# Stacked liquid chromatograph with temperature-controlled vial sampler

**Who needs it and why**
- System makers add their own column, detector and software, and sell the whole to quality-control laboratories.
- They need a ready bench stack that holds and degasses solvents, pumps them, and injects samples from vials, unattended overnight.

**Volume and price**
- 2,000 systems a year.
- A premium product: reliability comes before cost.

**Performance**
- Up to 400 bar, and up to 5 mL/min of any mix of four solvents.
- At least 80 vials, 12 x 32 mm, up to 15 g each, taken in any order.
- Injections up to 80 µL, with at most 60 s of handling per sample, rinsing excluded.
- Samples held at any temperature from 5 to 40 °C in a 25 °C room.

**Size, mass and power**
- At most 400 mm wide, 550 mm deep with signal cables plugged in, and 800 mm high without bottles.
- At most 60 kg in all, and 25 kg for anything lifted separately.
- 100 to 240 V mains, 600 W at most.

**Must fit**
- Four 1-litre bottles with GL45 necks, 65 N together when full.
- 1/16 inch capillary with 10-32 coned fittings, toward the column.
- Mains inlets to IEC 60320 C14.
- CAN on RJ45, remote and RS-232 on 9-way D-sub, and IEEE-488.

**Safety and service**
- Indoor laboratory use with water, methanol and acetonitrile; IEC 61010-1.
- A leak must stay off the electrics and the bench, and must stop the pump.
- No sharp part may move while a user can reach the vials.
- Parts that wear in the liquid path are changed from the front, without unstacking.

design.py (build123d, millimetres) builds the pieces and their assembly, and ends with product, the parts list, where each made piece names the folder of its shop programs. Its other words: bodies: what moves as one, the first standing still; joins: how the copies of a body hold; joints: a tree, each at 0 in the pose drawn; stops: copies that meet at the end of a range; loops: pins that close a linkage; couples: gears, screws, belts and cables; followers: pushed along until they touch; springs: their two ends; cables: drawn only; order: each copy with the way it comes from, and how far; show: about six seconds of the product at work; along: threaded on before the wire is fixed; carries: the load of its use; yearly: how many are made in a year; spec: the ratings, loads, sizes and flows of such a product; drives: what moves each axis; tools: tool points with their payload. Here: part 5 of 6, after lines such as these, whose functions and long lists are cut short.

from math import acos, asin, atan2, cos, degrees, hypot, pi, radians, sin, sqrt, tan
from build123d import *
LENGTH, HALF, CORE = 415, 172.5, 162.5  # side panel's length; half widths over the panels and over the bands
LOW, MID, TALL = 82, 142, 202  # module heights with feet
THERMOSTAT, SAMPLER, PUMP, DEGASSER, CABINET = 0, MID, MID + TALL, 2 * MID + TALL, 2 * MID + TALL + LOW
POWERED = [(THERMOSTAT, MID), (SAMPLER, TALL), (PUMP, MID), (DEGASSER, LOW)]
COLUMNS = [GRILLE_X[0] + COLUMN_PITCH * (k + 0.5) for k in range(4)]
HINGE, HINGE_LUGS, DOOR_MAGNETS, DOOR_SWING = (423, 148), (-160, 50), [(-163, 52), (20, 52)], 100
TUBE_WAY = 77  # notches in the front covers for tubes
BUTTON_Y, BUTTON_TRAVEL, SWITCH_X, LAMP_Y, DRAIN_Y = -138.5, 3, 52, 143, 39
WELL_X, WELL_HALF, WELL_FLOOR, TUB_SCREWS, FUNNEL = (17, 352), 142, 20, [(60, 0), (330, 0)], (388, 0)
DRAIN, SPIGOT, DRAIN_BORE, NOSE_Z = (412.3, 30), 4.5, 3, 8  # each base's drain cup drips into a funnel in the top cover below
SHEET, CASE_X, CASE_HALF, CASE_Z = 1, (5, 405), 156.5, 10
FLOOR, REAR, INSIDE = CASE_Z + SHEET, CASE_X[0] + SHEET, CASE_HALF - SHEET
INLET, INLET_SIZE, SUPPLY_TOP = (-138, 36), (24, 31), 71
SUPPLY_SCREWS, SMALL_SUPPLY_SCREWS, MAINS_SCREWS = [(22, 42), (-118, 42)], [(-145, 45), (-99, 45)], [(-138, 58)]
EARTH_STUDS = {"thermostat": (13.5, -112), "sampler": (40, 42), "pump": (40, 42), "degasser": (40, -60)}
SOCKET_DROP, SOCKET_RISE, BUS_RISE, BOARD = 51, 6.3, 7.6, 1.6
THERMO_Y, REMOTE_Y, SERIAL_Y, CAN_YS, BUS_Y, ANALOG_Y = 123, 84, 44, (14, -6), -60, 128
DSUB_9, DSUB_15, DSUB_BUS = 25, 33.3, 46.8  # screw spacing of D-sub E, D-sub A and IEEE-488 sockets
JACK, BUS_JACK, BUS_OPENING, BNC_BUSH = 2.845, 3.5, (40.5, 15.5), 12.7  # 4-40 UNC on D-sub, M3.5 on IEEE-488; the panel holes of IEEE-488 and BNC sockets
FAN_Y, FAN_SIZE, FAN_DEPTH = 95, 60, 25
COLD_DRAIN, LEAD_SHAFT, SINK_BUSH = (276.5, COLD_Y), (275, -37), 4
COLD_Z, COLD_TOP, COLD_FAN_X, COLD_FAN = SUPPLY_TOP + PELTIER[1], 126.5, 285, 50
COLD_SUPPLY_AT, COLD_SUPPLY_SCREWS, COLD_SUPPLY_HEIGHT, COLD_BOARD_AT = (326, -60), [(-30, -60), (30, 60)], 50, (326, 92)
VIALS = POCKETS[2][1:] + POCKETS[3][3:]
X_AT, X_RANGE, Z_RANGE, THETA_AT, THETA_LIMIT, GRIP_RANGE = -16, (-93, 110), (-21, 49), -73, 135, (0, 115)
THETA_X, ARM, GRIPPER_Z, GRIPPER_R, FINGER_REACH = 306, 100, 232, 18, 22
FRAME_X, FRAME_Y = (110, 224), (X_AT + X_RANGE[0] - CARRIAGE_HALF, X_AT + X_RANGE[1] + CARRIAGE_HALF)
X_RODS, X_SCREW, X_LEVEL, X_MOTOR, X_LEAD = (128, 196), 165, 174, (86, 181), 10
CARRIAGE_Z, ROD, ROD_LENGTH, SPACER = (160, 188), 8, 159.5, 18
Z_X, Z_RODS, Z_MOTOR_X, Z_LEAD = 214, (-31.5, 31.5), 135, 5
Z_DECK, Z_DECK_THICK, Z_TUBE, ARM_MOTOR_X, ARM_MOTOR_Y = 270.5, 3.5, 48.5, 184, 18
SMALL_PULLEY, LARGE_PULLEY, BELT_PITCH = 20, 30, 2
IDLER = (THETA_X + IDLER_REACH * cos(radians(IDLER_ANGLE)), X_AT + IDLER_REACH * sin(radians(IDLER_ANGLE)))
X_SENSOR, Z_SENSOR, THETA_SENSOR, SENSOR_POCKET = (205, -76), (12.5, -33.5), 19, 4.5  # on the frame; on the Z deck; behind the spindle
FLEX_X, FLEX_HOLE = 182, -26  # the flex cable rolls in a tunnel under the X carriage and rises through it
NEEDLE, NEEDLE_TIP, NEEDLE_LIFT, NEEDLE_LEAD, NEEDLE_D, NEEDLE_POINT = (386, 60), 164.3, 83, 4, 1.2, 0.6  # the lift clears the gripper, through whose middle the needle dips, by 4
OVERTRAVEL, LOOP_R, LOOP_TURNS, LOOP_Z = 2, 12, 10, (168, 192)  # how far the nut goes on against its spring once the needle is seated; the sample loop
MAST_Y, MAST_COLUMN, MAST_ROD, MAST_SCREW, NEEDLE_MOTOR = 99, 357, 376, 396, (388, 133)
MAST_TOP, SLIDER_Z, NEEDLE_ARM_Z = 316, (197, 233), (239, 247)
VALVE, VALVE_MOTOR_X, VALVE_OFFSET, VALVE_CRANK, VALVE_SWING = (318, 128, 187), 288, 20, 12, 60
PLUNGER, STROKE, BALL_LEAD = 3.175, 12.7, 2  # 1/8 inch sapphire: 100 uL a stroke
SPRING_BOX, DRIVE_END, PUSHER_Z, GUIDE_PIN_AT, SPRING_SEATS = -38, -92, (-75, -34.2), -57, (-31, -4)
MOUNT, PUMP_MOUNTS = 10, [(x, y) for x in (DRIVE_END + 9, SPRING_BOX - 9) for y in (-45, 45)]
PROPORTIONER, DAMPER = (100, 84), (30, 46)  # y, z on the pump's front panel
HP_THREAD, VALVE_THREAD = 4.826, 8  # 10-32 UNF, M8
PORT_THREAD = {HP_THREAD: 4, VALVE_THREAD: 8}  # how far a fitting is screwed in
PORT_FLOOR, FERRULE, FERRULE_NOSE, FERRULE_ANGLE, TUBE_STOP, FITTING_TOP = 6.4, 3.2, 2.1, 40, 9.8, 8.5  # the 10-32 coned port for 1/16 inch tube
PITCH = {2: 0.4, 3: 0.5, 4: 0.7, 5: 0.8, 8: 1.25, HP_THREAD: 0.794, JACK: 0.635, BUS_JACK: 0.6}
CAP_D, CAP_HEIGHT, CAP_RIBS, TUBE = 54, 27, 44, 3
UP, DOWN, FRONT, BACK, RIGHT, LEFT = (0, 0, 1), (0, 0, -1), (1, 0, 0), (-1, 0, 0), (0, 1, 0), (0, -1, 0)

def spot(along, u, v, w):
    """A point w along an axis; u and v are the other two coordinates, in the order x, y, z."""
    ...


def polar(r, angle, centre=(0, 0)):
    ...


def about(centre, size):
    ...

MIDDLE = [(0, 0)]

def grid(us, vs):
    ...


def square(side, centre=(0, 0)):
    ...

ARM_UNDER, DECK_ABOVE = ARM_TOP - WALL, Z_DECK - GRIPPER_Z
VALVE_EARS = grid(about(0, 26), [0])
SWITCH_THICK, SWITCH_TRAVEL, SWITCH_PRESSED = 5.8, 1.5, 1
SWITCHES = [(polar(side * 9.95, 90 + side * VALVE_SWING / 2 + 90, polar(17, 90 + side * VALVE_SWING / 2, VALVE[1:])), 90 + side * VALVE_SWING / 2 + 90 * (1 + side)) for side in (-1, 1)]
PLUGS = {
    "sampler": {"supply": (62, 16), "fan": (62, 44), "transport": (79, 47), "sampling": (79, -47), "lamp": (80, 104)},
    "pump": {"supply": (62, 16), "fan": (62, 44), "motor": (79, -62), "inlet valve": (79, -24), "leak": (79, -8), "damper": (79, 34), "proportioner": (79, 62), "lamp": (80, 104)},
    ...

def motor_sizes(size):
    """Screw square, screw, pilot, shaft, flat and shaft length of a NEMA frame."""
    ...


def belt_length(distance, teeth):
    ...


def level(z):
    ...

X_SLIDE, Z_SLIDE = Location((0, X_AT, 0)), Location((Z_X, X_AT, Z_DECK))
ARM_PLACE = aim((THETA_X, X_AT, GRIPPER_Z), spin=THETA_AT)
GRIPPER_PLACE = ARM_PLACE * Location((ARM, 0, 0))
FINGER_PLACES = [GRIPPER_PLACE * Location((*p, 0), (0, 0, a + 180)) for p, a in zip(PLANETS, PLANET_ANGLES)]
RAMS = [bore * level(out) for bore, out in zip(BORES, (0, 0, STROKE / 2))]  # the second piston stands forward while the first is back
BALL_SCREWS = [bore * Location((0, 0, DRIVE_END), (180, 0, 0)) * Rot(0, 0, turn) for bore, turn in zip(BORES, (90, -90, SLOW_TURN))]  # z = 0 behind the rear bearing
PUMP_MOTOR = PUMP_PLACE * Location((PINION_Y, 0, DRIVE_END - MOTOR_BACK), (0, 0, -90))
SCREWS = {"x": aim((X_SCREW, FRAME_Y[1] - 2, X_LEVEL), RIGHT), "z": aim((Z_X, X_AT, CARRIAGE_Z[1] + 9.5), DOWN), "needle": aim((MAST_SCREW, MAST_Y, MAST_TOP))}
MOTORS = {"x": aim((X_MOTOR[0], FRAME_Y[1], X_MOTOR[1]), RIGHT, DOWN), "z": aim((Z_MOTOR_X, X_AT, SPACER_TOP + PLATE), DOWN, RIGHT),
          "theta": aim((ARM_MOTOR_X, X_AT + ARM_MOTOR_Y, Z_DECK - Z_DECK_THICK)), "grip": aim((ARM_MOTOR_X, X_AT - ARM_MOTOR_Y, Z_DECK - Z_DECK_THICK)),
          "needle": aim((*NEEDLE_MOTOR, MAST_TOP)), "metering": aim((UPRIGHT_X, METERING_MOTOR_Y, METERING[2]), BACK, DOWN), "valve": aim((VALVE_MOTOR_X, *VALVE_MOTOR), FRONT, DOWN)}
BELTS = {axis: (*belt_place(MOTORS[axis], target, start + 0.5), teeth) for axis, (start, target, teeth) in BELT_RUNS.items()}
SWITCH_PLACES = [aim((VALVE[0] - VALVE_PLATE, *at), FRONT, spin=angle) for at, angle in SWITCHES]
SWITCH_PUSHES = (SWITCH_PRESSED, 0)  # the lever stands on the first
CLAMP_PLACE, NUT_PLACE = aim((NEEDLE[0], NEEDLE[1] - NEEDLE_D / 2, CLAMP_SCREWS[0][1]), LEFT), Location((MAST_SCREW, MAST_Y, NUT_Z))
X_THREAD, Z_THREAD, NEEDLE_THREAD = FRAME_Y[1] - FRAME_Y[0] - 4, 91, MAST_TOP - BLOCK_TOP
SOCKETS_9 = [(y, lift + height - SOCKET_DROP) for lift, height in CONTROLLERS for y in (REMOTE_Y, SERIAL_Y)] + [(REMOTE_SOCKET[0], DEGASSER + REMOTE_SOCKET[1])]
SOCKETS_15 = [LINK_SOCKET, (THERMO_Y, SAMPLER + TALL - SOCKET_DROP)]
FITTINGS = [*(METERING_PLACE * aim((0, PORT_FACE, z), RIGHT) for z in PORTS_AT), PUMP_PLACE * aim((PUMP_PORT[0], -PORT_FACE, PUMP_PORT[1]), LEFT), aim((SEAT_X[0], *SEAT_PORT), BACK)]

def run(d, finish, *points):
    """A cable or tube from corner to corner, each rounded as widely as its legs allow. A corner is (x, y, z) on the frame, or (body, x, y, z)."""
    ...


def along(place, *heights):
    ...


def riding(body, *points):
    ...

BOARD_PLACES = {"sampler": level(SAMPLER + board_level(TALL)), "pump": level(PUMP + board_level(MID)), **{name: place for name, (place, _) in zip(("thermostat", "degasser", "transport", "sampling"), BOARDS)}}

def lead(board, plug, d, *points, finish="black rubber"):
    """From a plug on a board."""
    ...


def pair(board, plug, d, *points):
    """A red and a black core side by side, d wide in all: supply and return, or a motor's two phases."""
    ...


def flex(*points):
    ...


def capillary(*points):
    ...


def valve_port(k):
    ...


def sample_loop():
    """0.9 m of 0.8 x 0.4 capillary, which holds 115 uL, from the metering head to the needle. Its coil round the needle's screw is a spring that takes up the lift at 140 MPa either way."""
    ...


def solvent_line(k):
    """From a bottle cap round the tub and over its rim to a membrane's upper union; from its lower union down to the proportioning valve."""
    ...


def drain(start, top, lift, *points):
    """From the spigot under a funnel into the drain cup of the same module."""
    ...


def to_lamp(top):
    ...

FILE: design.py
def supply_leads(name, lift, top):
    """The supply's harness and the fan's lead, in the sampler and the pump; top is the board's upper face."""
    return [lead(name, "supply", 4, (70, 16, top + 17), (86, 15, top + 17), (96, 13, top + 3), (96, 13, top - 4), (92, 13, lift + SUPPLY_TOP + 5), (92, 13, lift + SUPPLY_TOP)),
            *pair(name, "fan", 1.5, (70, 38, top + 15), (88, 26, top + 14), (99.5, 20, top + 3), (99.5, 20, top - 4), (99.5, 21, lift + 68), (99.5, 22, lift + 58), (99.5, 32, lift + 54), (88, 48, lift + 52), (46, 54, lift + 52), (38, 72, lift + 52), (31, 72, lift + 58))]


AMBER, GREY_LEAD, RED_LEAD = "#b8741a plastic", "grey rubber", "red rubber"
FLEX_Y, TRANSPORT_Y = X_AT + FLEX_HOLE, FRAME_Y[1] + 14

# Rails. Sampler and pump: 36 V 5.5 A from each one's supply (motor bridges, 3.6 A peak each); from converters on the main board, 24 V 1 A (fan, solenoids) and 5 V 1 A (logic, encoders, sensors).
# Thermostat: 24 V 11 A from its supply behind the power entry module, and 5 V from a regulator on its board. Degasser: 24 V 1.2 A, and 5 V from a converter on its board.
# X, Z, theta and gripper motors with their encoders, and three home sensors: eight bridges of the sampler board, transport ribbon, transport board, X motor lead and flex cables.
# Needle, metering and valve motors, their three sensors and two microswitches, the leak sensor and the Hall sensors of door and cover: six more bridges, sampling ribbon, sampling board, a pair or a flex each.
# Pump motor with encoder, inlet valve, proportioning valve, pressure and leak sensors: bridges and transistors of the pump board, a cable or a pair each. Fans: a transistor on their module's board.
# Peltier elements, two in series: a transistor of the thermostat board, with a relay that reverses them; a pair each, as for the temperature sensors. The cut-outs of all five sinks lie in series in the 24 V feed.
# Vacuum pump and valve: transistors of the degasser board. Each leak sensor is a PTC that heats itself on 5 V; a comparator sets it against an NTC on its board, and a wet one shuts the pump down over CAN or the remote lines.
# There is no brake and no stop button: an open door or a missing cover stops the needle, and stops and holds slide, lift and arm; each mains button cuts its module's supply.
cables = [
    *(line for k in range(4) for line in solvent_line(k)),
    # leaks and waste run down from cup to cup, and out at the lowest
    drain(FUNNEL, CABINET + LOW, CABINET, (*FUNNEL, CABINET + 52), (*DRAIN, CABINET + 32)), *(drain(DRAIN, z + height, z) for z, height in POWERED if z != SAMPLER),
    drain(DRAIN, PUMP, SAMPLER, (*DRAIN, 317), (416, 135, 308), (418.5, 135, 178), (418.5, 84, 174), (DRAIN[0], 66, 173), (*DRAIN, 171)),
    # sampler
    *supply_leads("sampler", SAMPLER, 287),
    lead("sampler", "transport", 1, (88, 50, 300), (112, 62, 301), (128, 110, 300), (160, 146, 296), (167, 152, 282), *along(BOARD_PLACES["transport"] * Location(PLUGS["transport"]["ribbon"]), 7, BOARD + 1), finish=GREY_LEAD),
    lead("sampler", "sampling", 1, (88, -44, 302), (108, -30, 305), (120, 20, 306), (124, 100, 306), (150, 146, 306), (225, 147, 306), (280, 137, 296), *along(BOARD_PLACES["sampling"] * Location(PLUGS["sampling"]["ribbon"]), 8, BOARD + 1), finish=GREY_LEAD),
    lead("sampler", "lamp", 1.5, (80, 98, 301), (88, 84, 305), (112, 84, 305), (135, 110, 322), (200, 147, 334), (370, 148, 334), *to_lamp(PUMP), finish="clear"),
    *pair("transport", "x motor", 2, (134, 151, 226), (118, 150, 209), (100, 146, 206.5), (88, 130, 206.5), (86, 110, 204.5), (86, 102, 204.5)),
    lead("transport", "x home", 0.6, (198, 150, 226), (187, TRANSPORT_Y, 178), (186, 139, 166), (186, 132, 166), (187, 120, 158), (205, 95, 156), (205, 80, 156), (205, X_SENSOR[1] + 12, 156), (205, X_SENSOR[1] + 2, 156.5), finish=AMBER),
    lead("transport", "flex", 0.6, (178, 150, 226), (FLEX_X - 1, TRANSPORT_Y, 178), (FLEX_X, 139, 166), (FLEX_X, 132, 166), (FLEX_X, 105, 159), (FLEX_X, 85, 156), (FLEX_X, -6, 156), (FLEX_X, -72, 156), (FLEX_X, -84, 166),
         *riding("x carriage", (FLEX_X, FLEX_Y - 30, 176), (FLEX_X, FLEX_Y - 7, 176), (FLEX_X, FLEX_Y, 182), (FLEX_X, FLEX_Y, 188), (174, FLEX_Y - 6, 196), (161, -50, 204), (156, -50, 216), (140, -47, 236), (135, -41, 243)), finish=AMBER),
    flex(*riding("x carriage", (139, -41, 245), (142, -47, 252), (147, -49, 250), (148, -49, 240), (148, -49, 222)), *riding("z carriage", (154.5, -49, 216), (161, -49, 224), (161, -47, 234), (162.5, -41, 240))),
    *(flex(*riding("z carriage", (162.5, -28, z), (160, -22, z), (160, -10, z), (162.5, -4, z))) for z in (236, 240)),
    flex(*riding("z carriage", (163, -30, 243), (160, -42, 252), (164, -56, 263), (200, -58.5, 266), (219, -59, 267.3), (226.5, -59, 269.9), (226.5, -56, 269.9), (226.5, -53, 269.8), (226.5, -51.5, 268))),
    flex(*riding("z carriage", (163, -30, 242), (159, -42, 251), (163, -57, 262), (200, -60, 265), (219, -60.5, 266), (232, -60, 267.3), (280, -47, 269.9), (287, -45, 269.9), (287, -25, 269.9), (287, -21.5, 269.7), (287, -19, 268))),
    *pair("sampling", "needle", 2, (346, 136, 266), (356, 133, 272), (363, 133, 272.5)),
    *pair("sampling", "metering", 2, (274, 130, 243), (276, 104, 226), (286, 88, 212), (290, 50, 210), (288, 35, 207)),
    *pair("sampling", "valve", 2, (253, 134, 247), (245, 128, 241), (245, 128, 232)),
    lead("sampling", "home", 0.6, (288, 132, 243), (281, 100, 222), (280, 81, 207), (280, 73, 205), finish=AMBER),
    *(core for k, (at, angle) in enumerate(SWITCHES, 1)
      for core in pair("sampling", f"switch {k}", 1.2, (297 + 8 * k, 134, 240), (313, VALVE[1] + 25 * (3 - 2 * k), 230), (313, VALVE[1] + 25 * (3 - 2 * k), at[1]), (313, *polar(3.25, angle - 90, at)))),
    *pair("sampling", "leak", 1, (324, 137, 243), (368, 146, 212), (384, 143, 180), (382, 128, 174), (382, 128, 167)),
    lead("sampling", "low", 0.6, (318, 132, 260), (352, 114, 225), (367, 111, 206), (366, 102, 203), finish=AMBER),
    lead("sampling", "high", 0.6, (328, 134, 270), (352, 114, 298), (366, 110, 307), (366, 102, 308), finish=AMBER),
    lead("sampling", "door", 0.6, (338, 138, 244), (400, 140, 205), (412, 120, 194), (418, 60, 194), (419, 30, 194), (419.7, 22, 194), finish=AMBER),
    flex((419.7, 18, 194), (419, 10, 191), (420.5, -6, 176), (420.5, -144, 176), (419, -153, 191), (419.7, -161, 194)),
    lead("sampling", "cover", 0.6, (354, 146, 268), (364, 148, 258), (398, 143, 251), (409.7, 142, 251), (409.7, 148, 251), finish=AMBER),
    capillary(*valve_port(0), (378, 124, 204), (405, 116, 222), (420, 104, 270), (420.5, 90, 312), (419, TUBE_WAY + 9, 324), (418, TUBE_WAY + 9, 331), (418, TUBE_WAY + 9, 362), (417, TUBE_WAY + 8, 368), (404, 40, 385), (392, -45, 400), (397, -63, 410), (397, -63, 419)),
    capillary(*valve_port(1), (372, 116, 198), (364, 114, 210), (346, 112, 213), (344, 90, 213), (346, 72, 214), *along(FITTINGS[0], 13, FITTING_TOP)),
    sample_loop(),
    capillary(*along(FITTINGS[3], FITTING_TOP, 17), (358, 76, 165), (372, 79, 166), (400, 79, 166.5), (411, 84, 169), (411, 114, 176), (392, 134, 182), *valve_port(4)[::-1]),
    run(1.6, "clear", *valve_port(3), (376, 124, 177), (398, 118, 170), (411, 110, 166), (411, 56, 166), (409.5, 40, 165), (409.5, 40, SAMPLER + CASE_Z - 2)),  # waste
    capillary(*valve_port(5), (380, 137, 194), (408, 124, 188), (413.5, 96, 178), (413.5, 87, 165), (418, TUBE_WAY + 7, 163.5), (418, TUBE_WAY + 7, 160)),  # the outlet; no column is fitted
    # pump
    *supply_leads("pump", PUMP, 429),
    lead("pump", "motor", 3, (90, -61, 442), (140, -54, 442), (162, -48, 448), (179, -58, 460), (183, -72, 457), (183, -79, 456.5)),
    *pair("pump", "inlet valve", 2, (88, -22, 440), (200, 0, 440), (262, 4, 434), (280, -4, 410), (318, -8, 380), (338, -8, 375.5), (350, -8, 375.5), (357, -16, 379), (359, -25, 382)),
    *pair("pump", "leak", 1, (88, -6, 437), (200, 5, 437), (262, 8, 431), (281, -3, 402), (318, -8, 375), (338, -7.5, 372.5), (350, -7.5, 372.5), (374, -2, 372), (382, 0, 366)),
    lead("pump", "damper", 2, (88, 34, 440), (255, 30, 440), (273, 30, 426), (280, 30, 398), (294, 30, 390)),
    lead("pump", "proportioner", 3, (90, 63, 442), (255, 76, 440), (278, 92, 432), (288, 100, 428), (294, 100, 428)),
    lead("pump", "lamp", 1.5, (80, 98, 443), (88, 85, 447), (112, 84, 447), (255, 84, 447), (280, 86, 447), (296, 108, 462), (336, 127, 468), (350, 129, 468), *to_lamp(DEGASSER), finish="clear"),
    run(TUBE, "clear", (362, PROPORTIONER[0], 428), (374, PROPORTIONER[0], 428), (386, 80, 414), (382, 10, 380), (373, -16, 365), (366, -28, 360), (360, -37.8, 361), (360, -37.8, 368)),
    capillary((370, -37.8, 465), (370, -37.8, 469), (370, -25, 474), (368, 20, 430), (362, 30, 405), (355, 30, 404)),
    capillary((355, 30, 376), (361, 30, 376), (372, 15, 385), (378, -45, 392), (365, -62, 394), (360, -63, 400), (360, -63, 405)),
    run(TUBE, "clear", (408, -63, 419), (408, -63, 410), (408, -56, 385), (407, -10, 372), (406.5, 32, 367), (409.5, 39, 365), (409.5, 39, PUMP + CASE_Z - 2)),  # purge waste
    # degasser
    *pair("degasser", "supply", 3, (52, 22, 521), (52, -50, 528), (52, -72, 528)),
    *pair("degasser", "pump", 2, (88, 24, 518), (120, -14, 520), (140, -32, 516), (140, -45, 515)),
    *pair("degasser", "valve", 2, (108, 50, 519), (128, 42, 529), (140.5, 40, 530)),
    *pair("degasser", "leak", 1, (108, 68, 514), (135, 70, 503), (184, 66, 501), (192, 20, 501), (192, -105, 503), (212, -126, 512), (335, -125, 516), (360, -125, 516), (380, -112, 514), (390, -40, 511), (386, -6, 512), (382, 0, 508)),
    lead("degasser", "remote", 2, (46, 109, 524), (30, 110, 531), (18, 110, 531), finish=GREY_LEAD),
    lead("degasser", "lamp", 1.5, (108, 98, 520), (170, 125, 545), (330, LAMP_Y - 5, 552), (370, LAMP_Y - 5, 552), *to_lamp(CABINET), finish="clear"),
    run(TUBE, "clear", (184, 20, 535), (170, 20, 535), (170, 22, 515), (186, 28, 510), (182, 40, 508), (168, 40, 508)),
    run(TUBE, "clear", (132, 40, 508), (124, 40, 508), (116, 25, 518), (115, -25, 540), (115, -38, 541), (115, -45, 541)),
    # thermostat
    run(6, "black rubber", (66, -137, 18), (80, -137, 16), (266, -137, 16), (280, -137, 18)),
    lead("thermostat", "supply", 2, (340, 50, 35), (342, 38, 40), (342, 30, 40)),
    run(2, RED_LEAD, (280, -117, 50), (270, -117, 52), (262, -117, 63.5), (COLUMNS[3] + 7.5, -117, 63.5)),
    *(run(2, RED_LEAD, (right - 7.5, -117, 63.5), (left + 7.5, -117, 63.5)) for left, right in zip(COLUMNS, COLUMNS[1:])),
    run(2, RED_LEAD, (COLUMNS[0] - 7.5, -117, 63.5), (34, -117, 63.5), (34, -125, 67), (50, -125, 67), (255, -125, 67), (271, -122, 67), (271, -100, 67), (271, -56, 67), (272, -40, 67), (272, -40, 90), (272, -40, 112), (272, -40, 122), (272, -54, 122), (277, -77, 116), (269.5, -77, 114)),
    run(2, RED_LEAD, (269.5, -77, 111), (279.5, -77, 112), (275, -54, 122), (275, -40, 122), (275, -40, 112), (275, -40, 66), (278, -22, 40), (277, 20, 33), (277, 38, 31), (300, 38, 30), (326, 42, 36), (334, 56, 32), (334, 56, 21)),
    *(core for k, x in enumerate(COLUMNS)
      for core in pair("thermostat", f"peltier {k + 1}", 2.5, (282, 58 + 10 * k, 34 + 3 * k), (274, 30, 44 + 4 * k), (271, -18 - 4 * k, 62), (269, -27 - 4 * k, 74), (259, -27 - 4 * k, 77), (x + 8, -27 - 4 * k, 78 - k), (x, -41, 73), (x, -52, 73), (x, -60, 73))),
    *(core for k, x in enumerate(COLUMNS) for core in pair("thermostat", f"fan {k + 1}", 1.5, (294 + 10 * k, 134 + 3 * k, 45), (280, 134 + 4 * k, 76), (x + 36, 134 + 4 * k, 84 - 2 * k), (x + 22, 134 + 4 * k, 78), (x + 20, 134 + 4 * k, 74))),
    *pair("thermostat", "cold fan", 1.5, (294, 46, 34), (278, 34, 38), (278, -20, 52), (278, -34, 64), (278, -34, 112), (278, -36, 124), (278, -50, 124), (279, -61, 123), (285, -61, 123)),
    *pair("thermostat", "hot", 1, (302, 42, 29), (276, 36, 30), (270, 0, 34), (268, -66, 60), (267, -77, 63)),
    *pair("thermostat", "cold", 1, (312, 38, 33), (276, 36, 35), (275.5, 20, 38), (275.5, -20, 48), (275, -34, 64), (275, -34, 112), (275, -36, 125), (274, -54, 125), (276, -83.5, 122), (270, -83.5, 120.5)),
    lead("thermostat", "link", 3, (358, 116, 40), (330, 146, 85), (280, 148, 96), (60, 146, 100), (30, 134, 107), (23, 124, 108), (18, 123, 108), finish=GREY_LEAD),
    lead("thermostat", "lamp", 1.5, (368, 88, 40), (376, 140, 62), (386, LAMP_Y, 118), *to_lamp(SAMPLER), finish="clear"),
    run(6, "clear", (*COLD_DRAIN, COLD_Z - 1), (*COLD_DRAIN, 52), (*COLD_DRAIN, 30), (COLD_DRAIN[0], -40, 27), (COLD_DRAIN[0], 14, 25), (COLD_DRAIN[0], DRAIN_Y, 24), (305, DRAIN_Y, 23), (380, DRAIN_Y, 20), (405.5, DRAIN_Y, 20), (411.5, DRAIN_Y, CASE_Z)),  # condensate
    # protective earth, from each mains inlet to the stud of its case
    *(run(2, "#7fa820 rubber", (x, y - 4, z + FLOOR + 1.2), (x, y - 6.5, z + FLOOR + 4), (x, y - 6.5, z + FLOOR + 20), (x, y - gap, z + FLOOR + 24)) for (x, y), (z, _), gap in zip(EARTH_STUDS.values(), POWERED, (10, 12, 12, 12))),
    # between the modules, at the rear: CAN, remote and thermostat cables
    *(run(4, GREY_LEAD, (2, y0, z0), (-4, y0, z0), (-22, y0, z0 + 18), (-22, y1, z1 - 18), (-4, y1, z1), (2, y1, z1))
      for (y0, z0), (y1, z1) in (((CAN_YS[0], SOCKETS_9[0][1]), (CAN_YS[0], SOCKETS_9[2][1])), (SOCKETS_9[2], SOCKETS_9[4]), SOCKETS_15)),
]


def n(name, *numbers):
    """Copies of a piece: n("Bush", 2) is one, n("Bush", 1, 4) the first four."""
    return [f"{name}-{k}" for k in range(numbers[0], numbers[-1] + 1)] if numbers else [f"{name}-1"]


def put(copies, way=None, travel=260, **more):
    return {"put": [copies] if isinstance(copies, str) else copies, **({"from": way, "travel": travel} if way else {}), **more}


def group(name, *steps):
    return {"group": name, "steps": list(steps)}


def wound(copy):
    return put(copy, in_place="wound")


def made(material, finish, *names, **more):
    return {name: {"folder": name.lower().replace(" ", "_"), "material": material, "finish": finish, **more} for name in names}


def bought(what, *names, **more):
    return {name: {"bought": what, **more} for name in names}


def tapped(d, along, span, at):
    return [{"male": False, "d": d, "pitch": PITCH[d], "from": list(spot(along, u, v, span[0])), "to": list(spot(along, u, v, span[1]))} for u, v in at]


def stub(d, length=None):
    return [{"male": True, "d": d, "pitch": PITCH[d], "from": [0, 0, 0], "to": [0, 0, -(length or PORT_THREAD[d])]}]


def motor_unit(what, case, moving, size, grams):
    spacing, screw = motor_sizes(size)[:2]
    return {**bought(what, case, finish="dark grey paint", material="steel", grams=0.75 * grams, threads=tapped(screw, "Z", (0, -6), square(spacing))), **bought(what, moving, finish="steel", material="steel", grams=0.25 * grams)}


def screw_unit(what, screw, nut_name, grams, nut_finish="bronze", nut_material="bronze"):
    return {**bought(what, screw, finish="steel", material="stainless steel", grams=grams), **bought(what, nut_name, finish=nut_finish, material=nut_material)}


def socket_unit(what, name, spacing, thread=JACK):
    return bought(what, name, finish="nickel", grams=spacing / 3, threads=tapped(thread, "X", (0, 7), grid(about(0, spacing), [0])))


GREY, BLUISH, PALE, SMOKED, BLACK, STEEL, ALU = "#b4b5b0 plastic", "#c3cee2 plastic", "#b9bac0 plastic", "#8c8c9c clear", "#1c1c1e plastic", "galvanised steel DX51D", "aluminium 6061-T6"
HARD_ANODISED, PEEK = "dark grey anodised aluminium", "#c9b48c plastic"
pieces = {
    **made("PC-ABS V0", GREY, "Base", "Sampler base", "Top cover", "Thermostat top", "Low left panel", "Low right panel", "Pump left panel", "Pump right panel", "Thermostat left panel", "Thermostat right panel",
           "Sampler left panel", "Sampler right panel", "Window strip", "Low front", "Thermostat front", "Pump front", "Sampler front", "Push rod"),
    **{name: {"folder": folder, "material": "PC-ABS V0", "finish": BLUISH} for name, folder in (("Degasser base", "base"), ("Degasser top", "top_cover"), ("Degasser left panel", "low_left_panel"), ("Degasser right panel", "low_right_panel"))},
    **made("PC-ABS V0", "#98989c plastic", "Small catch", "Large catch"), **made("PC", "#101014 plastic", "Door", "Pump pane"), **made("PC", SMOKED, "Side window"), **made("PC", "clear", "Light pipe"),
    **made("PP", PALE, "Tub", "Vial tray", "Tray base", "Air adapter", "Leak pan", "Sampler leak pan", "Drain cup", "Drain funnel", "Waste outlet", "Vacuum chamber", "Chamber floor"), **made("PP", "#b3161c plastic", "Bottle cap", threads=[{"male": False, "d": 45, "pitch": 4, "from": [0, 0, 0], "to": [0, 0, 20]}]), **made("PTFE", "white plastic", "Cap insert"),
    **made(STEEL, "zinc steel", "Thermostat case", "Sampler case", "Pump case", "Degasser case", "Lid", "Thermostat lid", "Thermostat panel", "Pump panel", "Degasser panel", "Slot cover",
           "Transport frame", "Z motor plate", "Z flag", "Sampling bed", "Valve bracket", "Valve motor bracket", "Pump motor plate"),
    **made("foam", "#3a3a3c foam", "Sampler lower foam", "Sampler upper foam", "Pump lower foam", "Pump upper foam", "Cold tub", "Cold cover"),
    **made("aluminium 6063-T6", "aluminium", "Hot sink", "Cold sink", "X carriage", "Needle arm"), **made("aluminium 6063-T6", HARD_ANODISED, "Pump housing"), **made("aluminium A380", "aluminium", "Z carriage"),
    **made(ALU, "aluminium", "Mast foot", "Mast plate", "Mast column", "Spacer", "Pump spacer", "Valve crank"), **made(ALU, HARD_ANODISED, "Metering housing"), **made(ALU, "black anodised aluminium", "Metering spring box", "Pump spring box"),
    **made("stainless steel 316", "stainless steel", "Metering head", "Pump head", "Needle", "Needle seat", "Support ring"),
    **made("stainless steel 303", "stainless steel", "Theta spindle", "Drive shaft", "Idler pin", "Valve lever"), **made("stainless steel 304", "stainless steel", "Finger", "Hinge rod", "Return spring", "Second spring", "Needle spring", "Needle clamp"),
    **made("brass C360", "brass", "Pusher", "Slow gear"), **made("steel C45", "blackened steel", "Fast gear", "Pump pinion"),
    **made("acetal (POM)", BLACK, "Large pulley", "Theta idler", "Sun wheel", "Stop sleeve"),
    **made("PA6", "white plastic", "Theta wheel", "Planet"), **made("PA6-GF30", BLACK, "Arm", "Arm cover", "Gripper cup", "Small pulley"), **made("silicone", "#3f8a4a rubber", "Finger cap"),
    **made("FR4", "green", "Sampler board", "Pump board", "Thermostat board", "Degasser board", "Transport board", "Sampling board"),
    **bought("TAPPING 2.9x6.5", "Slot screw", "Case screw", "Lid screw", "Panel screw", "Tray screw", "Frame screw", "Floor screw"), **bought("TAPPING 2.9x9.5", "Tub screw", "Chamber screw", "Wide pan screw"), **bought("TAPPING 2.9x16", "Cover screw"),
    **bought("TAPPING 2.2x9.5", "Arm cover screw"), **bought("TAPPING 2.2x19", "Cup screw"), **bought("ISO10642 M3x6", "Spindle screw"), **bought("ISO4026 M3x4", "Set screw"),  # set screws and the screws on carriages and drives go in with threadlocker
    **bought("ISO10642 M3x10", "Mast foot screw"), **bought("ISO7380 M3x12", "Seat screw"), **bought("ISO7380 M3x6", "Bracket screw", "Supply screw", "Board screw", "Motor screw", "Valve screw"),
    **bought("ISO7380 M3x8", "Sink foot screw", "Fan screw", "Arm motor screw", "Unit screw", "Clamp screw"), **bought("ISO7380 M3x10", "Mast screw", "Pan screw"), **bought("ISO7380 M4x5", "Mount screw"), **bought("ISO7380 M4x8", "Rod screw", "Pump motor screw"),
    **bought("ISO7380 M4x10", "Pump foot screw"), **bought("ISO7380 M4x12", "Plate screw"), **bought("ISO4762 M2x8", "Switch screw"), **bought("ISO4762 M3x25", "Sink screw"), **bought("ISO4762 M4x12", "Column screw"),
    **bought("ISO4762 M4x30", "Spacer screw"), **bought("ISO4762 M4x35", "Pump spacer screw"), **bought("ISO4762 M4x75", "Metering bolt"), **bought("ISO4762 M5x85", "Pump bolt"), **bought("ISO7089 M4", "Stop washer"), **bought("DIN6799 4", "E-clip"),
    **bought("ISO2338 4x12", "Guide pin"), **bought("ISO2338 4x10", "Crank pin"), **bought("ISO2338 4x6", "Nut pin"), **bought("BALL 5", "Ball"), **bought("MAGNET 4x2", "Door magnet", "Cover magnet"), **bought("STANDOFF M3x8", "Standoff"),
    **bought("STUD M4x10", "Earth stud"), **bought("ISO4032 M4", "Earth nut"), **bought("serrated ring terminal M4", "Earth tag", finish="nickel", material="brass"),
    **bought("circlip DIN 471, 14 x 1", "Circlip", finish="blackened steel", material="spring steel"), **bought("spacer ring 5 x 8 x 2", "Spacer ring", finish="steel", material="steel"),
    **bought("rubber grommet 8 x 12 for 1 mm sheet", "Grommet", finish="black rubber", material="rubber"), **bought("capillary union 1.2 to 0.8 with ferrules, 400 bar", "Needle union", finish="stainless steel", material="stainless steel"),
    **bought("PEEK needle seat insert 2 x 2 with 40 degree cone, 400 bar", "Seat seal", finish=PEEK, material="PEEK", grams=0.01), **bought("zirconia plunger guide 3.2 x 6 x 4", "Plunger guide", finish="white ceramic", material="ceramic"),
    **bought("self-clinching pilot pin 4 x 6", "Locating pin", finish="stainless steel", material="stainless steel"), **bought("nylon shoulder bush M3, 7 x 4", "Sink bush", finish="white plastic", material="PA6"),
    **bought("jack post 4-40 UNC for D-sub sockets", "Jack post", finish="nickel", material="brass", threads=stub(JACK, 6) + tapped(JACK, "Z", (4.8, 1), MIDDLE)),
    **bought("jack post M3.5 for IEEE-488 sockets", "Bus jack post", finish="blackened steel", material="steel", threads=stub(BUS_JACK, 6) + tapped(BUS_JACK, "Z", (6, 1), MIDDLE)),
    **bought("thermal cut-out 70 C, normally closed, 10 A", "Thermal cut-out", finish="nickel", grams=2),
    **bought("BEARING 625", "Bearing inner", "Bearing outer"), **bought("BEARING 6802", "Theta bearing inner", "Theta bearing outer"),
    **bought("flanged ball bearing F625ZZ 5 x 16 x 5", "Flanged bearing inner", "Flanged bearing outer", finish="steel", material="steel"),
    **bought("angular contact ball bearing 725A 5 x 16 x 5, 30 degrees, 2 kN static thrust", "Thrust bearing inner", "Thrust bearing outer", finish="steel", material="steel"),
    **bought("polymer plain bush 8 x 10 x 12", "Bush", finish="#d8c66a plastic", material="acetal (POM)"), **bought("polymer plain bush 5 x 7 x 5", "Spindle bush", finish="#d8c66a plastic", material="acetal (POM)"),
    **{name: {"bought": f"hardened ground shaft 8 h6 x {length:g}, ends tapped M4", "finish": "steel", "material": "steel", "threads": tapped(4, "Z", (0, 12), MIDDLE) + tapped(4, "Z", (length, length - 12), MIDDLE)}
       for name, length in (("X rod", FRAME_Y[1] - FRAME_Y[0]), ("Guide rod", ROD_LENGTH))},
    **screw_unit(f"lead screw 8 x {X_LEAD} lead x {X_THREAD} with anti-backlash bronze nut, journals 5 k5", "X screw", "X nut", 95), **screw_unit(f"lead screw 8 x {Z_LEAD} lead x {Z_THREAD} with anti-backlash bronze nut, journals 5 k5", "Z screw", "Z nut", 38),
    **screw_unit(f"lead screw 8 x {NEEDLE_LEAD} lead x {NEEDLE_THREAD} with bronze nut, journals 5 k5", "Needle screw", "Needle nut", 56), **screw_unit(f"ball screw 8 x {BALL_LEAD} with nut, 2.2 kN dynamic, journal 5 k5", "Ball screw", "Ball nut", 16, "steel", "steel"),
    **motor_unit("stepper motor NEMA 17, 0.25 N m, 36 V drive 0.7 A, with quadrature encoder", "Servo", "Servo rotor", 42, 310), **motor_unit("stepper motor NEMA 14, 0.14 N m, 36 V drive 0.5 A, with quadrature encoder", "Arm servo", "Arm servo rotor", 35, 170),
    **motor_unit("stepper motor NEMA 17, 0.45 N m, 36 V drive 1.2 A", "Stepper", "Stepper rotor", 42, 370), **motor_unit("variable-reluctance motor NEMA 23, 0.6 N m, 36 V 2 A, with encoder", "Pump motor", "Pump motor rotor", 56, 800),
    **{f"{axis.capitalize()} belt": {"bought": f"toothed belt GT2 x 6, {belt_length(distance, teeth)} long", "finish": "black rubber", "material": "rubber"} for axis, (_, distance, teeth) in {**BELTS, "arm": (None, ARM, SMALL_PULLEY)}.items()},
    **bought("ventilated switch-mode supply 100-240 V, 36 V 200 W, with IEC inlet, fuse, earth lead and push switch", "Supply", finish="zinc steel", grams=1500, threads=tapped(3, "X", (REAR, REAR + 7), SUPPLY_SCREWS)),
    **bought("enclosed switch-mode supply 100-240 V, 24 V 30 W, with IEC inlet, fuse, earth lead and push switch", "Degasser supply", finish="zinc steel", grams=550, threads=tapped(3, "X", (REAR, REAR + 7), SMALL_SUPPLY_SCREWS)),
    **bought("power entry module 250 V 4 A with IEC inlet, filter, fuse, earth lead and push switch", "Mains unit", finish="zinc steel", grams=180, threads=tapped(3, "X", (REAR, REAR + 7), MAINS_SCREWS)),
    **bought("enclosed switch-mode supply 100-240 V, 24 V 260 W, with its own fan", "Thermostat supply", finish="zinc steel", grams=1600, threads=tapped(3, "Z", (0, 7), COLD_SUPPLY_SCREWS)),
    **bought("fan 60 x 25, 24 V 2 W, with speed signal", "Fan", finish=BLACK, grams=65), **bought("fan 50 x 20, 24 V 1.5 W", "Cold fan", finish=BLACK, grams=35),
    **bought("fan 60 x 25, 24 V 2 W, with M3 inserts", "Exhaust fan", finish=BLACK, grams=68, threads=tapped(3, "Z", (0, FAN_DEPTH), square(FAN_SIZE - 10))),
    **bought("Peltier element 40 x 40 x 4, 12 V 4 A", "Peltier element", finish="white ceramic", material="ceramic", grams=24),
    **socket_unit("socket D-sub DE9", "Socket DE9", DSUB_9), **socket_unit("socket D-sub DA15", "Socket DA15", DSUB_15), **socket_unit("socket IEEE-488, 24 way", "Bus socket", DSUB_BUS, BUS_JACK),
    **bought("socket RJ45, shielded", "CAN socket", finish="nickel", grams=5), **bought("socket BNC, right angle", "Analog socket", finish="nickel", grams=9),
    **bought("reflective light sensor on flex, 5 V", "Home sensor", finish=BLACK, grams=0.3), **bought("Hall sensor on flex, 5 V", "Hall sensor", finish=BLACK, grams=0.2), **bought("self-heating PTC leak sensor 5 x 9, 47 ohm", "Leak sensor", finish=BLACK, grams=1),
    **bought("NTC temperature sensor 10 k with 2-way plug", "Hot sensor", finish=BLACK, grams=0.3), **bought("NTC temperature sensor 10 k with 3-way plug", "Cold sensor", finish=BLACK, grams=0.3),  # so that they can't be swapped
    **bought("miniature microswitch 5 V 0.1 A, 1.5 mm travel", "Microswitch", "Switch plunger", finish=BLACK, material="PA6"),
    **bought("six-port two-position injection valve, 400 bar, with 10-32 fittings", "Injection valve", finish="stainless steel", material="stainless steel", grams=260, threads=tapped(3, "Z", (0, 7), VALVE_EARS)),
    **bought("six-port two-position injection valve, 400 bar, with 10-32 fittings", "Valve rotor", finish="stainless steel", material="stainless steel", grams=45),
    **bought("sapphire plunger 1/8 inch in steel holder", "Plunger", finish="stainless steel", material="stainless steel", grams=6), **bought("spring-energised PTFE piston seal 3.175 x 6.5 x 3", "Piston seal", finish=BLACK, material="PTFE", flexible=True),
    **bought("capillary fitting 10-32 for 1/16 inch tube", "Fitting", finish="stainless steel", material="stainless steel", threads=stub(HP_THREAD)),
    **bought("solenoid inlet valve 24 V 4 W, M8", "Inlet valve", finish="stainless steel", grams=120, threads=stub(VALVE_THREAD)), **bought("ruby ball check valve, M8", "Outlet valve", finish="stainless steel", grams=22, threads=stub(VALVE_THREAD)),
    **bought("purge valve with PTFE frit and knob, M8", "Purge valve", finish=BLACK, grams=60, threads=stub(VALVE_THREAD)),
    **bought("four-channel solenoid proportioning valve 24 V 4 x 2 W, 1/4-28 ports", "Proportioning valve", finish=BLACK, grams=420, threads=tapped(3, "Z", (0, -6), [(-30, 0), (30, 0)])),
    **bought("diaphragm damper with pressure sensor, 400 bar", "Damper", finish="stainless steel", grams=1050, threads=tapped(3, "Z", (0, -7), [(-27, 0), (27, 0)])),
    **bought("rubber mount 15 x 10 with M4 inserts", "Rubber mount", finish="black rubber", grams=6, threads=tapped(4, "Z", (0, MOUNT), MIDDLE)),
    **bought("diaphragm vacuum pump 24 V 8 W on rubber feet", "Vacuum pump", finish="dark grey paint", grams=650), **bought("solenoid valve 24 V 2 W with vacuum sensor", "Vacuum valve", finish=BLACK, grams=80),
    **bought("PP weld-in union 1/4-28 for 1/8 inch tube", "Union", finish=PEEK, material="PP", grams=2),
    **bought("thin-walled PTFE degassing membrane, 12 mL, wound on its spool", "Membrane", finish="white plastic", material="PTFE", grams=60),
    **bought("glass vial 12 x 32, 2 mL", "Vial", finish="clear", material="glass", grams=2.5, prop=True, threads=[{"male": True, "d": 9, "pitch": 2, "from": [0, 0, 26], "to": [0, 0, 31]}]),
    **bought("screw cap 9-425", "Vial cap", finish="#2433a8 plastic", material="PP", prop=True, threads=[{"male": False, "d": 9, "pitch": 2, "from": [0, 0, 26], "to": [0, 0, 31]}]),
    **bought("glass frit inlet filter 12 x 16, 20 um, for 3 mm tube", "Inlet filter", finish="white ceramic", material="glass"),
    **bought("septum 9 x 1", "Septum", finish="white rubber", material="silicone", prop=True),
    **{f"{name} marker": {"bought": f"{name.lower()} tube marker 3 x 12", "finish": f"{colour} plastic", "material": "PVC"} for name, colour in (("Yellow", "#d9b820"), ("Blue", "#1434a0"), ("Green", "#0f5236"))},
}

ROTORS = {"x": "Servo rotor-1", "z": "Servo rotor-2", "theta": "Arm servo rotor-1", "grip": "Arm servo rotor-2", "needle": "Stepper rotor-1", "metering": "Stepper rotor-2"}
STATORS = {axis: copy.replace(" rotor", "") for axis, copy in ROTORS.items()}
CARRIERS = {"x": "frame", "z": "x carriage", "theta": "z carriage", "grip": "z carriage", "needle": "frame", "metering": "frame"}
RAM_NAMES, FINGER_NAMES, MODULES = ("metering", "piston 1", "piston 2"), ("grip", "finger 2", "finger 3"), ("thermostat", "sampler", "pump", "degasser")
SPRINGS = ("Return spring-1", "Return spring-2", "Second spring-1")

bodies = {
    "frame": [],
    "x carriage": ["X carriage-1", "X nut-1", "Z motor plate-1", "Servo-2", "Z belt-1", "Z flag-1", "Stop washer-1", *n("Bush", 1, 4), *n("Guide rod", 1, 2), *n("Stop sleeve", 1, 2), *n("Rod screw", 5, 6),
                   *n("Bearing outer", 1, 2), *n("Spacer", 1, 4), *n("Spacer screw", 1, 4), *n("Motor screw", 5, 8)],
    "z carriage": ["Z carriage-1", "Z nut-1", "Idler pin-1", "Theta belt-1", "Grip belt-1", *n("Home sensor", 2, 3), *n("Bush", 5, 8), *n("Theta bearing outer", 1, 2), *n("Arm servo", 1, 2), *n("Arm motor screw", 1, 8)],
    "arm": ["Arm-1", "Theta spindle-1", "Theta wheel-1", "Circlip-1", "Arm cover-1", "Arm cover screw-1", "Gripper cup-1", "Arm belt-1", *n("Cup screw", 1, 3), *n("Spindle screw", 1, 3), *n("Spindle bush", 1, 2), *n("Theta bearing inner", 1, 2)],
    **{f"finger {k}": [f"Finger-{k}", f"Planet-{k}", f"Finger cap-{k}"] for k in (1, 2, 3)},
    "sun": ["Sun wheel-1"], "drive shaft": ["Drive shaft-1", "E-clip-6", *n("Small pulley", 7, 8)], "idler": ["Theta idler-1"],
    "x screw": ["X screw-1", "Large pulley-1", "E-clip-1", "E-clip-3", *n("Flanged bearing inner", 1, 2)], "z screw": ["Z screw-1", "Large pulley-2", "E-clip-2", *n("Bearing inner", 1, 2)],
    "needle nut": ["Needle nut-1", "Nut pin-1"], "needle": ["Needle arm-1", "Needle-1", "Needle union-1", "Needle clamp-1", *n("Clamp screw", 1, 2), *n("Bush", 9, 10)],
    "needle screw": ["Needle screw-1", "Large pulley-3", "E-clip-4", *n("Bearing inner", 3, 4)],
    **{f"{axis} rotor": [copy, f"Small pulley-{k}"] for k, (axis, copy) in enumerate(ROTORS.items(), 1)},
    **{name: [f"{piece}-{k}" for piece in ("Pusher", "Ball nut", "Ball", "Guide pin", "Plunger")] for k, name in enumerate(RAM_NAMES, 1)},
    **{f"{name} screw": [f"Ball screw-{k}", f"Bearing inner-{k + 4}", f"Thrust bearing inner-{k}", *wheel] for k, (name, wheel) in enumerate(zip(RAM_NAMES, (["Large pulley-4", "Spacer ring-1", "E-clip-5"], ["Fast gear-1", "Set screw-3"], ["Slow gear-1", "Set screw-4"])), 1)},
    "pump rotor": ["Pump motor rotor-1", "Pump pinion-1", "Set screw-5"], "valve": ["Valve rotor-1", "Valve lever-1", "Set screw-1"], "valve crank": ["Stepper rotor-3", "Valve crank-1", "Crank pin-1", "Set screw-2"],
    **{f"switch {k}": [f"Switch plunger-{k}"] for k in (1, 2)},
    "door": ["Door-1", "Hinge rod-1", *n("Door magnet", 1, 2)],
    **{f"{name} button": [f"Push rod-{k}"] for k, name in enumerate(MODULES, 1)},
}


def joined(how, to, copies):
    return [[copy, to, how] for copy in ([copies] if isinstance(copies, str) else copies)]


TOPS, LIDS, BASES = ("Thermostat top-1", "Top cover-1", "Top cover-2", "Degasser top-1"), ("Thermostat lid-1", *n("Lid", 1, 3)), ("Base-1", "Sampler base-1", "Base-2", "Degasser base-1", "Base-3")
CUPS = ("Waste outlet-1", *n("Drain cup", 1, 4))
CATCHES = [("Large catch-1", "Thermostat front-1", "Thermostat left panel-1"), ("Large catch-2", "Thermostat front-1", "Thermostat right panel-1"), ("Large catch-3", "Pump pane-1", "Pump left panel-1"), ("Large catch-4", "Pump front-1", "Pump right panel-1"),
           ("Small catch-1", "Low front-1", "Degasser left panel-1"), ("Small catch-2", "Low front-1", "Degasser right panel-1"), ("Small catch-3", "Low front-2", "Low left panel-1"), ("Small catch-4", "Low front-2", "Low right panel-1")]
joins = [
    *([top, lid_copy, "snap"] for top, lid_copy in zip(TOPS, LIDS)), *([base_copy, top, "rests"] for base_copy, top in zip(BASES[1:], TOPS)), *([f"Light pipe-{k}", top, "weld"] for k, top in enumerate(TOPS, 1)), *([f"Drain funnel-{k}", top, "rests"] for k, top in enumerate(TOPS, 1)),
    *(pair for catch, front, side in CATCHES for pair in ([catch, front, "weld"], [catch, side, "snap"])), ["Pump pane-1", "Pump front-1", "weld"], ["Sampler front-1", "Top cover-1", "snap"], ["Sampler front-1", "Sampler base-1", "snap"],
    *joined("glue", "Door-1", ["Hinge rod-1", *n("Door magnet", 1, 2)]), *joined("glue", "Sampler front-1", [*n("Hall sensor", 1, 2), "Cover magnet-1"]), ["Hall sensor-3", "Sampler case-1", "glue"],
    *([f"Cap insert-{k}", f"Bottle cap-{k}", "snap"] for k in range(1, 5)), *joined("rests", "Tub-1", n("Bottle cap", 2, 4)),
    *(pair for k, to in enumerate(("Thermostat case-1", "Degasser case-1", "Transport frame-1", "Sampler case-1")) for pair in joined("press", to, n("Standoff", 4 * k + 1, 4 * k + 4))),
    *([f"Earth stud-{k}", f"{name.capitalize()} case-1", "press"] for k, name in enumerate(MODULES, 1)), *joined("snap", "Pump panel-1", n("Grommet", 1, 2)), *joined("snap", "Degasser panel-1", n("Grommet", 3, 4)),
    *joined("solder", "Sampler board-1", [*n("Socket DE9", 1, 2), "Socket DA15-2", "Bus socket-1", *n("CAN socket", 1, 2)]), *joined("solder", "Pump board-1", [*n("Socket DE9", 3, 4), "Analog socket-1", "Bus socket-2", *n("CAN socket", 3, 4)]),
    *([f"Leak sensor-{k}", pan, "press"] for k, pan in enumerate(("Sampler leak pan-1", *n("Leak pan", 1, 2)), 1)),
    *([cup, base_copy, "press"] for cup, base_copy in zip(CUPS, BASES)), *joined("press", "Sampler case-1", n("Locating pin", 1, 6)),
    ["Hot sensor-1", "Hot sink-4", "glue"], ["Cold sensor-1", "Cold sink-1", "glue"], *([f"Thermal cut-out-{k}", sink, "glue"] for k, sink in enumerate([*n("Hot sink", 1, 4), "Cold sink-1"], 1)),
    ["Vacuum chamber-1", "Chamber floor-1", "weld"], *joined("weld", "Vacuum chamber-1", n("Union", 1, 9)), *(pair for k in range(1, 5) for pair in joined("press", f"Membrane-{k}", n("Union", 2 * k - 1, 2 * k))),
    ["Vial tray-1", "Tray base-1", "rests"], *joined("rests", "Vial tray-1", n("Vial", 1, len(VIALS))),
    *joined("press", "Transport frame-1", n("Flanged bearing outer", 1, 2)), *joined("press", "X screw-1", ["Large pulley-1", *n("Flanged bearing inner", 1, 2)]),
    *([f"E-clip-{k}", shaft, "snap"] for k, shaft in enumerate(("X screw-1", "Z screw-1", "X screw-1", "Needle screw-1", "Ball screw-1", "Drive shaft-1"), 1)), ["Circlip-1", "Theta spindle-1", "snap"],
    *([f"Stop sleeve-{k}", f"Guide rod-{k}", "press"] for k in (1, 2)), ["X nut-1", "X carriage-1", "glue"], ["Z nut-1", "Z carriage-1", "glue"],  # with retaining compound, as in the pushers
    *joined("press", "X carriage-1", [*n("Bush", 1, 4), *n("Guide rod", 1, 2), *n("Bearing outer", 1, 2)]), *joined("press", "Z screw-1", ["Large pulley-2", *n("Bearing inner", 1, 2)]),
    *joined("press", "Z carriage-1", ["Idler pin-1", *n("Bush", 5, 8), *n("Theta bearing outer", 1, 2)]),
    *joined("press", "Theta spindle-1", ["Theta wheel-1", *n("Theta bearing inner", 1, 2), *n("Spindle bush", 1, 2)]), ["Small pulley-8", "Drive shaft-1", "glue"],
    *([f"Small pulley-{k}", copy, "glue"] for k, copy in enumerate(ROTORS.values(), 1)),  # each is driven by a flat, like the planets; a motor is changed with its pulley
    *(pair for k in (1, 2, 3) for pair in ([f"Planet-{k}", f"Finger-{k}", "glue"], [f"Finger cap-{k}", f"Finger-{k}", "press"])),
    *([f"Home sensor-{k}", to, "glue"] for k, to in enumerate(("Transport frame-1", "Z carriage-1", "Z carriage-1", "Mast column-1", "Mast column-1", "Metering housing-1"), 1)),
    *joined("press", "Mast foot-1", ["Guide rod-3", "Bearing outer-3"]), ["Bearing outer-4", "Mast plate-1", "press"], *joined("press", "Needle arm-1", n("Bush", 9, 10)), ["Needle union-1", "Needle-1", "crimp"], ["Needle clamp-1", "Needle-1", "clamp"],
    ["Nut pin-1", "Needle nut-1", "press"], ["Seat seal-1", "Needle seat-1", "press"],
    *joined("press", "Needle screw-1", ["Large pulley-3", *n("Bearing inner", 3, 4)]), ["Crank pin-1", "Valve crank-1", "press"], ["Large pulley-4", "Ball screw-1", "press"],
    *(pair for k, unit in enumerate(("Metering", "Pump", "Pump"), 1)
      for pair in (*joined("press", f"{unit} housing-1", [f"Bearing outer-{k + 4}", f"Thrust bearing outer-{k}"]), *joined("press", f"Ball screw-{k}", [f"Bearing inner-{k + 4}", f"Thrust bearing inner-{k}"]),
                   *joined("glue", f"Pusher-{k}", [f"Ball nut-{k}", f"Guide pin-{k}"]), [f"Ball-{k}", f"Pusher-{k}", "press"], [f"Piston seal-{k}", f"{unit} head-1", "press"], [f"Plunger guide-{k}", f"Support ring-{k}", "glue"])),
]


def joint(name, kind, carrier, body, place, axis, span=None, **more):
    return {"name": name, "type": kind, "on": carrier, "moves": body, "at": [round(v, 3) for v in (place.position if isinstance(place, Location) else place)], "axis": axis, **({"range": span} if span else {}), **more}


def own_way(place, way):
    return [round(v, 4) for v in (place * Location(way)).position - place.position]


SWITCH_SPANS = [(push - SWITCH_TRAVEL, push) for push in SWITCH_PUSHES]
AXES = {"x": RIGHT, "z": UP, "theta": UP, "grip": UP, "needle": UP, "metering": FRONT}
# X runs from end to end with the arm raised and swung forward, Z over an empty pocket, theta near the middle with the needle up. Nothing latches them: the controller keeps the gripper off window, vials and mast
# Homing: the needle goes up. The clock's memory keeps the arm's last place; from the needle's side or from within 15 degrees of the door, the arm first goes back over the tray the way it came.
# Z then goes to its flag and 25 down, under the door's hinge; X and then theta go to their sensor's edge in mid-range, since a sensor tells on which side of it the axis stands; the fingers close to their stops.
# Theta comes to each station from the same side, which takes up its gears' backlash. The needle's nut stops in the middle of its slot, counted from the low sensor. Fingers and pump find their stops at reduced current.
joints = [
    joint("x", "slide", "frame", "x carriage", (X_SCREW, X_AT, X_LEVEL), RIGHT, X_RANGE, after={"z": Z_RANGE[1], "theta": -22 - THETA_AT}), joint("z", "slide", "x carriage", "z carriage", Z_SLIDE, UP, Z_RANGE, after={"x": 60}),
    joint("theta", "hinge", "z carriage", "arm", (THETA_X, X_AT, Z_DECK - 5), UP, (-THETA_LIMIT - THETA_AT, THETA_LIMIT - THETA_AT), after={"needle": NEEDLE_LIFT, "x": -20}),
    *(joint(name, "hinge", "arm", f"finger {k}", place * level(5), UP, GRIP_RANGE if k == 1 else None) for k, (name, place) in enumerate(zip(FINGER_NAMES, FINGER_PLACES), 1)),
    joint("needle", "slide", "frame", "needle", (MAST_ROD, MAST_Y, SLIDER_Z[1]), UP, (0, NEEDLE_LIFT)), joint("needle nut", "slide", "needle", "needle nut", NUT_PLACE, UP, (-OVERTRAVEL, OVERTRAVEL)),
    *(joint(name, "slide", "frame", name, ram * level(GUIDE_PIN_AT), FRONT, span) for name, ram, span in zip(RAM_NAMES, RAMS, ((0, STROKE), (0, STROKE), (-STROKE / 2, 0)))),
    joint("valve", "hinge", "frame", "valve", VALVE, FRONT, (0, VALVE_SWING)), joint("valve crank", "hinge", "frame", "valve crank", MOTORS["valve"], FRONT),
    joint("sun", "hinge", "arm", "sun", GRIPPER_PLACE * level(10), UP), joint("drive shaft", "hinge", "arm", "drive shaft", ARM_PLACE * level(DECK_ABOVE), UP), joint("idler", "hinge", "z carriage", "idler", (*IDLER, Z_DECK + 5), UP),
    *(joint(f"{axis} screw", "hinge", CARRIERS[axis], f"{axis} screw", place, AXES[axis]) for axis, place in SCREWS.items()),
    *(joint(f"{name} screw", "hinge", "frame", f"{name} screw", place, FRONT) for name, place in zip(RAM_NAMES, BALL_SCREWS)),
    *(joint(f"{axis} rotor", "hinge", CARRIERS[axis], f"{axis} rotor", MOTORS[axis], AXES[axis]) for axis in ROTORS), joint("pump rotor", "hinge", "frame", "pump rotor", PUMP_MOTOR, FRONT),
    *(joint(f"switch {k}", "slide", "frame", f"switch {k}", place * Location((0, 2.5, -SWITCH_THICK / 2)), own_way(place, RIGHT), span) for k, (place, span) in enumerate(zip(SWITCH_PLACES, SWITCH_SPANS), 1)),
    joint("door", "hinge", "frame", "door", (HINGE[0], -55, SAMPLER + HINGE[1]), LEFT, (0, DOOR_SWING), holds_by="hand"),
    *(joint(f"{name} button", "slide", "frame", f"{name} button", (LENGTH - 45, BUTTON_Y, z + 7), BACK, (0, BUTTON_TRAVEL), holds_by="hand") for name, (z, _) in zip(MODULES, POWERED)),  # the mains switch latches it and its spring returns it
]


def stops_of(name, span, low, high):
    return [{"joint": name, "at": at, "between": pair} for at, pair in zip(span, (low, high))]


def geared(follows, drive, ratio, *between, **more):
    return {"follows": follows, "drive": drive, "ratio": ratio, "between": between, **more}


def belted(follows, drive, belt_name, *between):
    return {"follows": follows, "drive": drive, "between": between, "belt": f"{belt_name} belt-1"}


def switch_on(k):
    return [f"Push rod-{k}", f"{MODULES[k - 1].capitalize()} case-1"]


def cased(k, *before):
    """The first steps of a module: its case goes on its base, over the push rod and behind the drain cup."""
    name = MODULES[k - 1]
    return [group(f"{name} case", put(f"{name.capitalize()} case-1"), put(f"Earth stud-{k}", DOWN, 20), *before), put(BASES[k - 1]), put([CUPS[k - 1], f"Push rod-{k}"], UP, 30), put(f"@{name} case", UP, 40), put(n("Case screw", 4 * k - 3, 4 * k), UP)]


def screws_from_sides(name, k):
    return [put(n(name, 4 * k - 3, 4 * k - 2), LEFT, 30), put(n(name, 4 * k - 1, 4 * k), RIGHT, 30)]


def hung(copy, side):
    return put(copy, path=[[0, 0, 3], [0, 30 * side, 0]])


def closed(k, left, right):
    """Lid, side panels and top cover."""
    name = MODULES[k - 1]
    return [put(LIDS[k - 1], UP, 50), *screws_from_sides("Lid screw", k), hung(left, -1), hung(right, 1), group(f"{name} top", put(TOPS[k - 1]), put(f"Light pipe-{k}", path=[[-4, 0, 0], [0, 0, -20]]), put(f"Drain funnel-{k}", UP, 20)), put(f"@{name} top", UP, 40)]


def fronted(name, left, right, *first):
    return [group(f"{name} front", *first, put(left, BACK, 50), put(right, BACK, 50)), put(f"@{name} front", FRONT, 60)]


def earthed(k):
    return [put(f"Earth tag-{k}", UP, 30), put(f"Earth nut-{k}", UP, 30)]


def slid_in(copy, out=6):
    return put(copy, path=[[out, 0, 0], [0, 0, 240]])


def controller(k, board, sockets, jacks, out):
    """Foam chassis and main board; k is 1 in the sampler and 2 in the pump, and out how far its sockets pass through the wall."""
    name = MODULES[k]
    return [put(f"{name.capitalize()} lower foam-1", UP), group(f"{name} board", put(board), put(sockets, UP, 20)), slid_in(f"@{name} board", out), put(jacks + n("Bus jack post", 2 * k - 1, 2 * k), BACK, 20), put(f"{name.capitalize()} upper foam-1", UP, 100),
            put(f"Slot cover-{k}", BACK, 20), put(n("Slot screw", 2 * k - 1, 2 * k), BACK, 20)]


def bearing(k, way, travel=70, name="Bearing"):
    return put([f"{name} inner-{k}", f"{name} outer-{k}"], way, travel)


def ram_in(k):
    """The screw is pressed by its front end, against a sleeve that reaches the thrust bearing's inner ring through the empty rear seat. The rear bearing follows, pressed on both rings at once, and then the pusher goes over the nut."""
    return [bearing(k, FRONT, name="Thrust bearing"), put([f"Ball screw-{k}", f"Ball nut-{k}"], FRONT, 100), bearing(k + 4, BACK),
            group(f"ram {k}", put(f"Pusher-{k}"), put(f"Ball-{k}", FRONT, 20)), put(f"@ram {k}", FRONT, 100), put(f"Guide pin-{k}", UP, 40)]


def plunger_in(k):
    return [put(f"Plunger-{k}", FRONT, 90), put(SPRINGS[k - 1], FRONT, 90), group(f"guide {k}", put(f"Support ring-{k}"), put(f"Plunger guide-{k}", BACK, 20)), put(f"@guide {k}", FRONT, 90)]


def pan_in(k):
    return [put(f"Leak pan-{k}", path=[[3.5, 0, 0], [0, 0, 7.2], [120, 0, 0]]), put(n("Wide pan screw", 2 * k - 1, 2 * k), UP), put(f"Leak sensor-{k + 1}", UP)]


def driven_by(axis, way):
    return put([STATORS[axis], ROTORS[axis]], way, 80)


order = [
    group("thermostat", *cased(1, put(n("Standoff", 1, 4), DOWN, 20), put(n("Hot sink", 1, 4), UP), put(n("Sink foot screw", 1, 8), DOWN, 20), put("Thermostat supply-1", UP), put(n("Supply screw", 8, 9), DOWN, 20)),
          slid_in("Mains unit-1"), put("Supply screw-1", BACK, 20), *earthed(1), put("Thermostat board-1", UP), put(n("Board screw", 1, 4), UP), put(n("Exhaust fan", 1, 4), UP), put(n("Fan screw", 1, 8), RIGHT, 20),
          slid_in("Socket DA15-1"), put(n("Jack post", 11, 12), BACK, 20), put("Thermostat panel-1", UP), *screws_from_sides("Panel screw", 1), put(["Hot sensor-1", *n("Thermal cut-out", 1, 4)], UP), put("Cold tub-1", UP), put(n("Peltier element", 1, 4), UP),
          put("Cold sink-1", UP), put(n("Sink bush", 1, 8), UP), put(n("Sink screw", 1, 8), UP), put(["Cold sensor-1", "Thermal cut-out-5"], UP), put("Cold fan-1", UP), put("Cold cover-1", UP, 40), *closed(1, "Thermostat left panel-1", "Thermostat right panel-1"), put("Cover screw-1", LEFT, 30), put("Cover screw-2", RIGHT, 30),
          *fronted("thermostat", "Large catch-1", "Large catch-2", put("Thermostat front-1")), put(n("Air adapter", 1, 2), UP, 30)),
    group("drive shaft", put("Drive shaft-1"), put("Small pulley-8", DOWN, 20)),
    group("arm shell", put("Arm-1"), group("spindle", put("Theta spindle-1"), put("Spindle bush-1", DOWN, 20), put("Spindle bush-2", UP, 20)), put("@spindle", DOWN, 50), put(n("Spindle screw", 1, 3), UP, 30)),
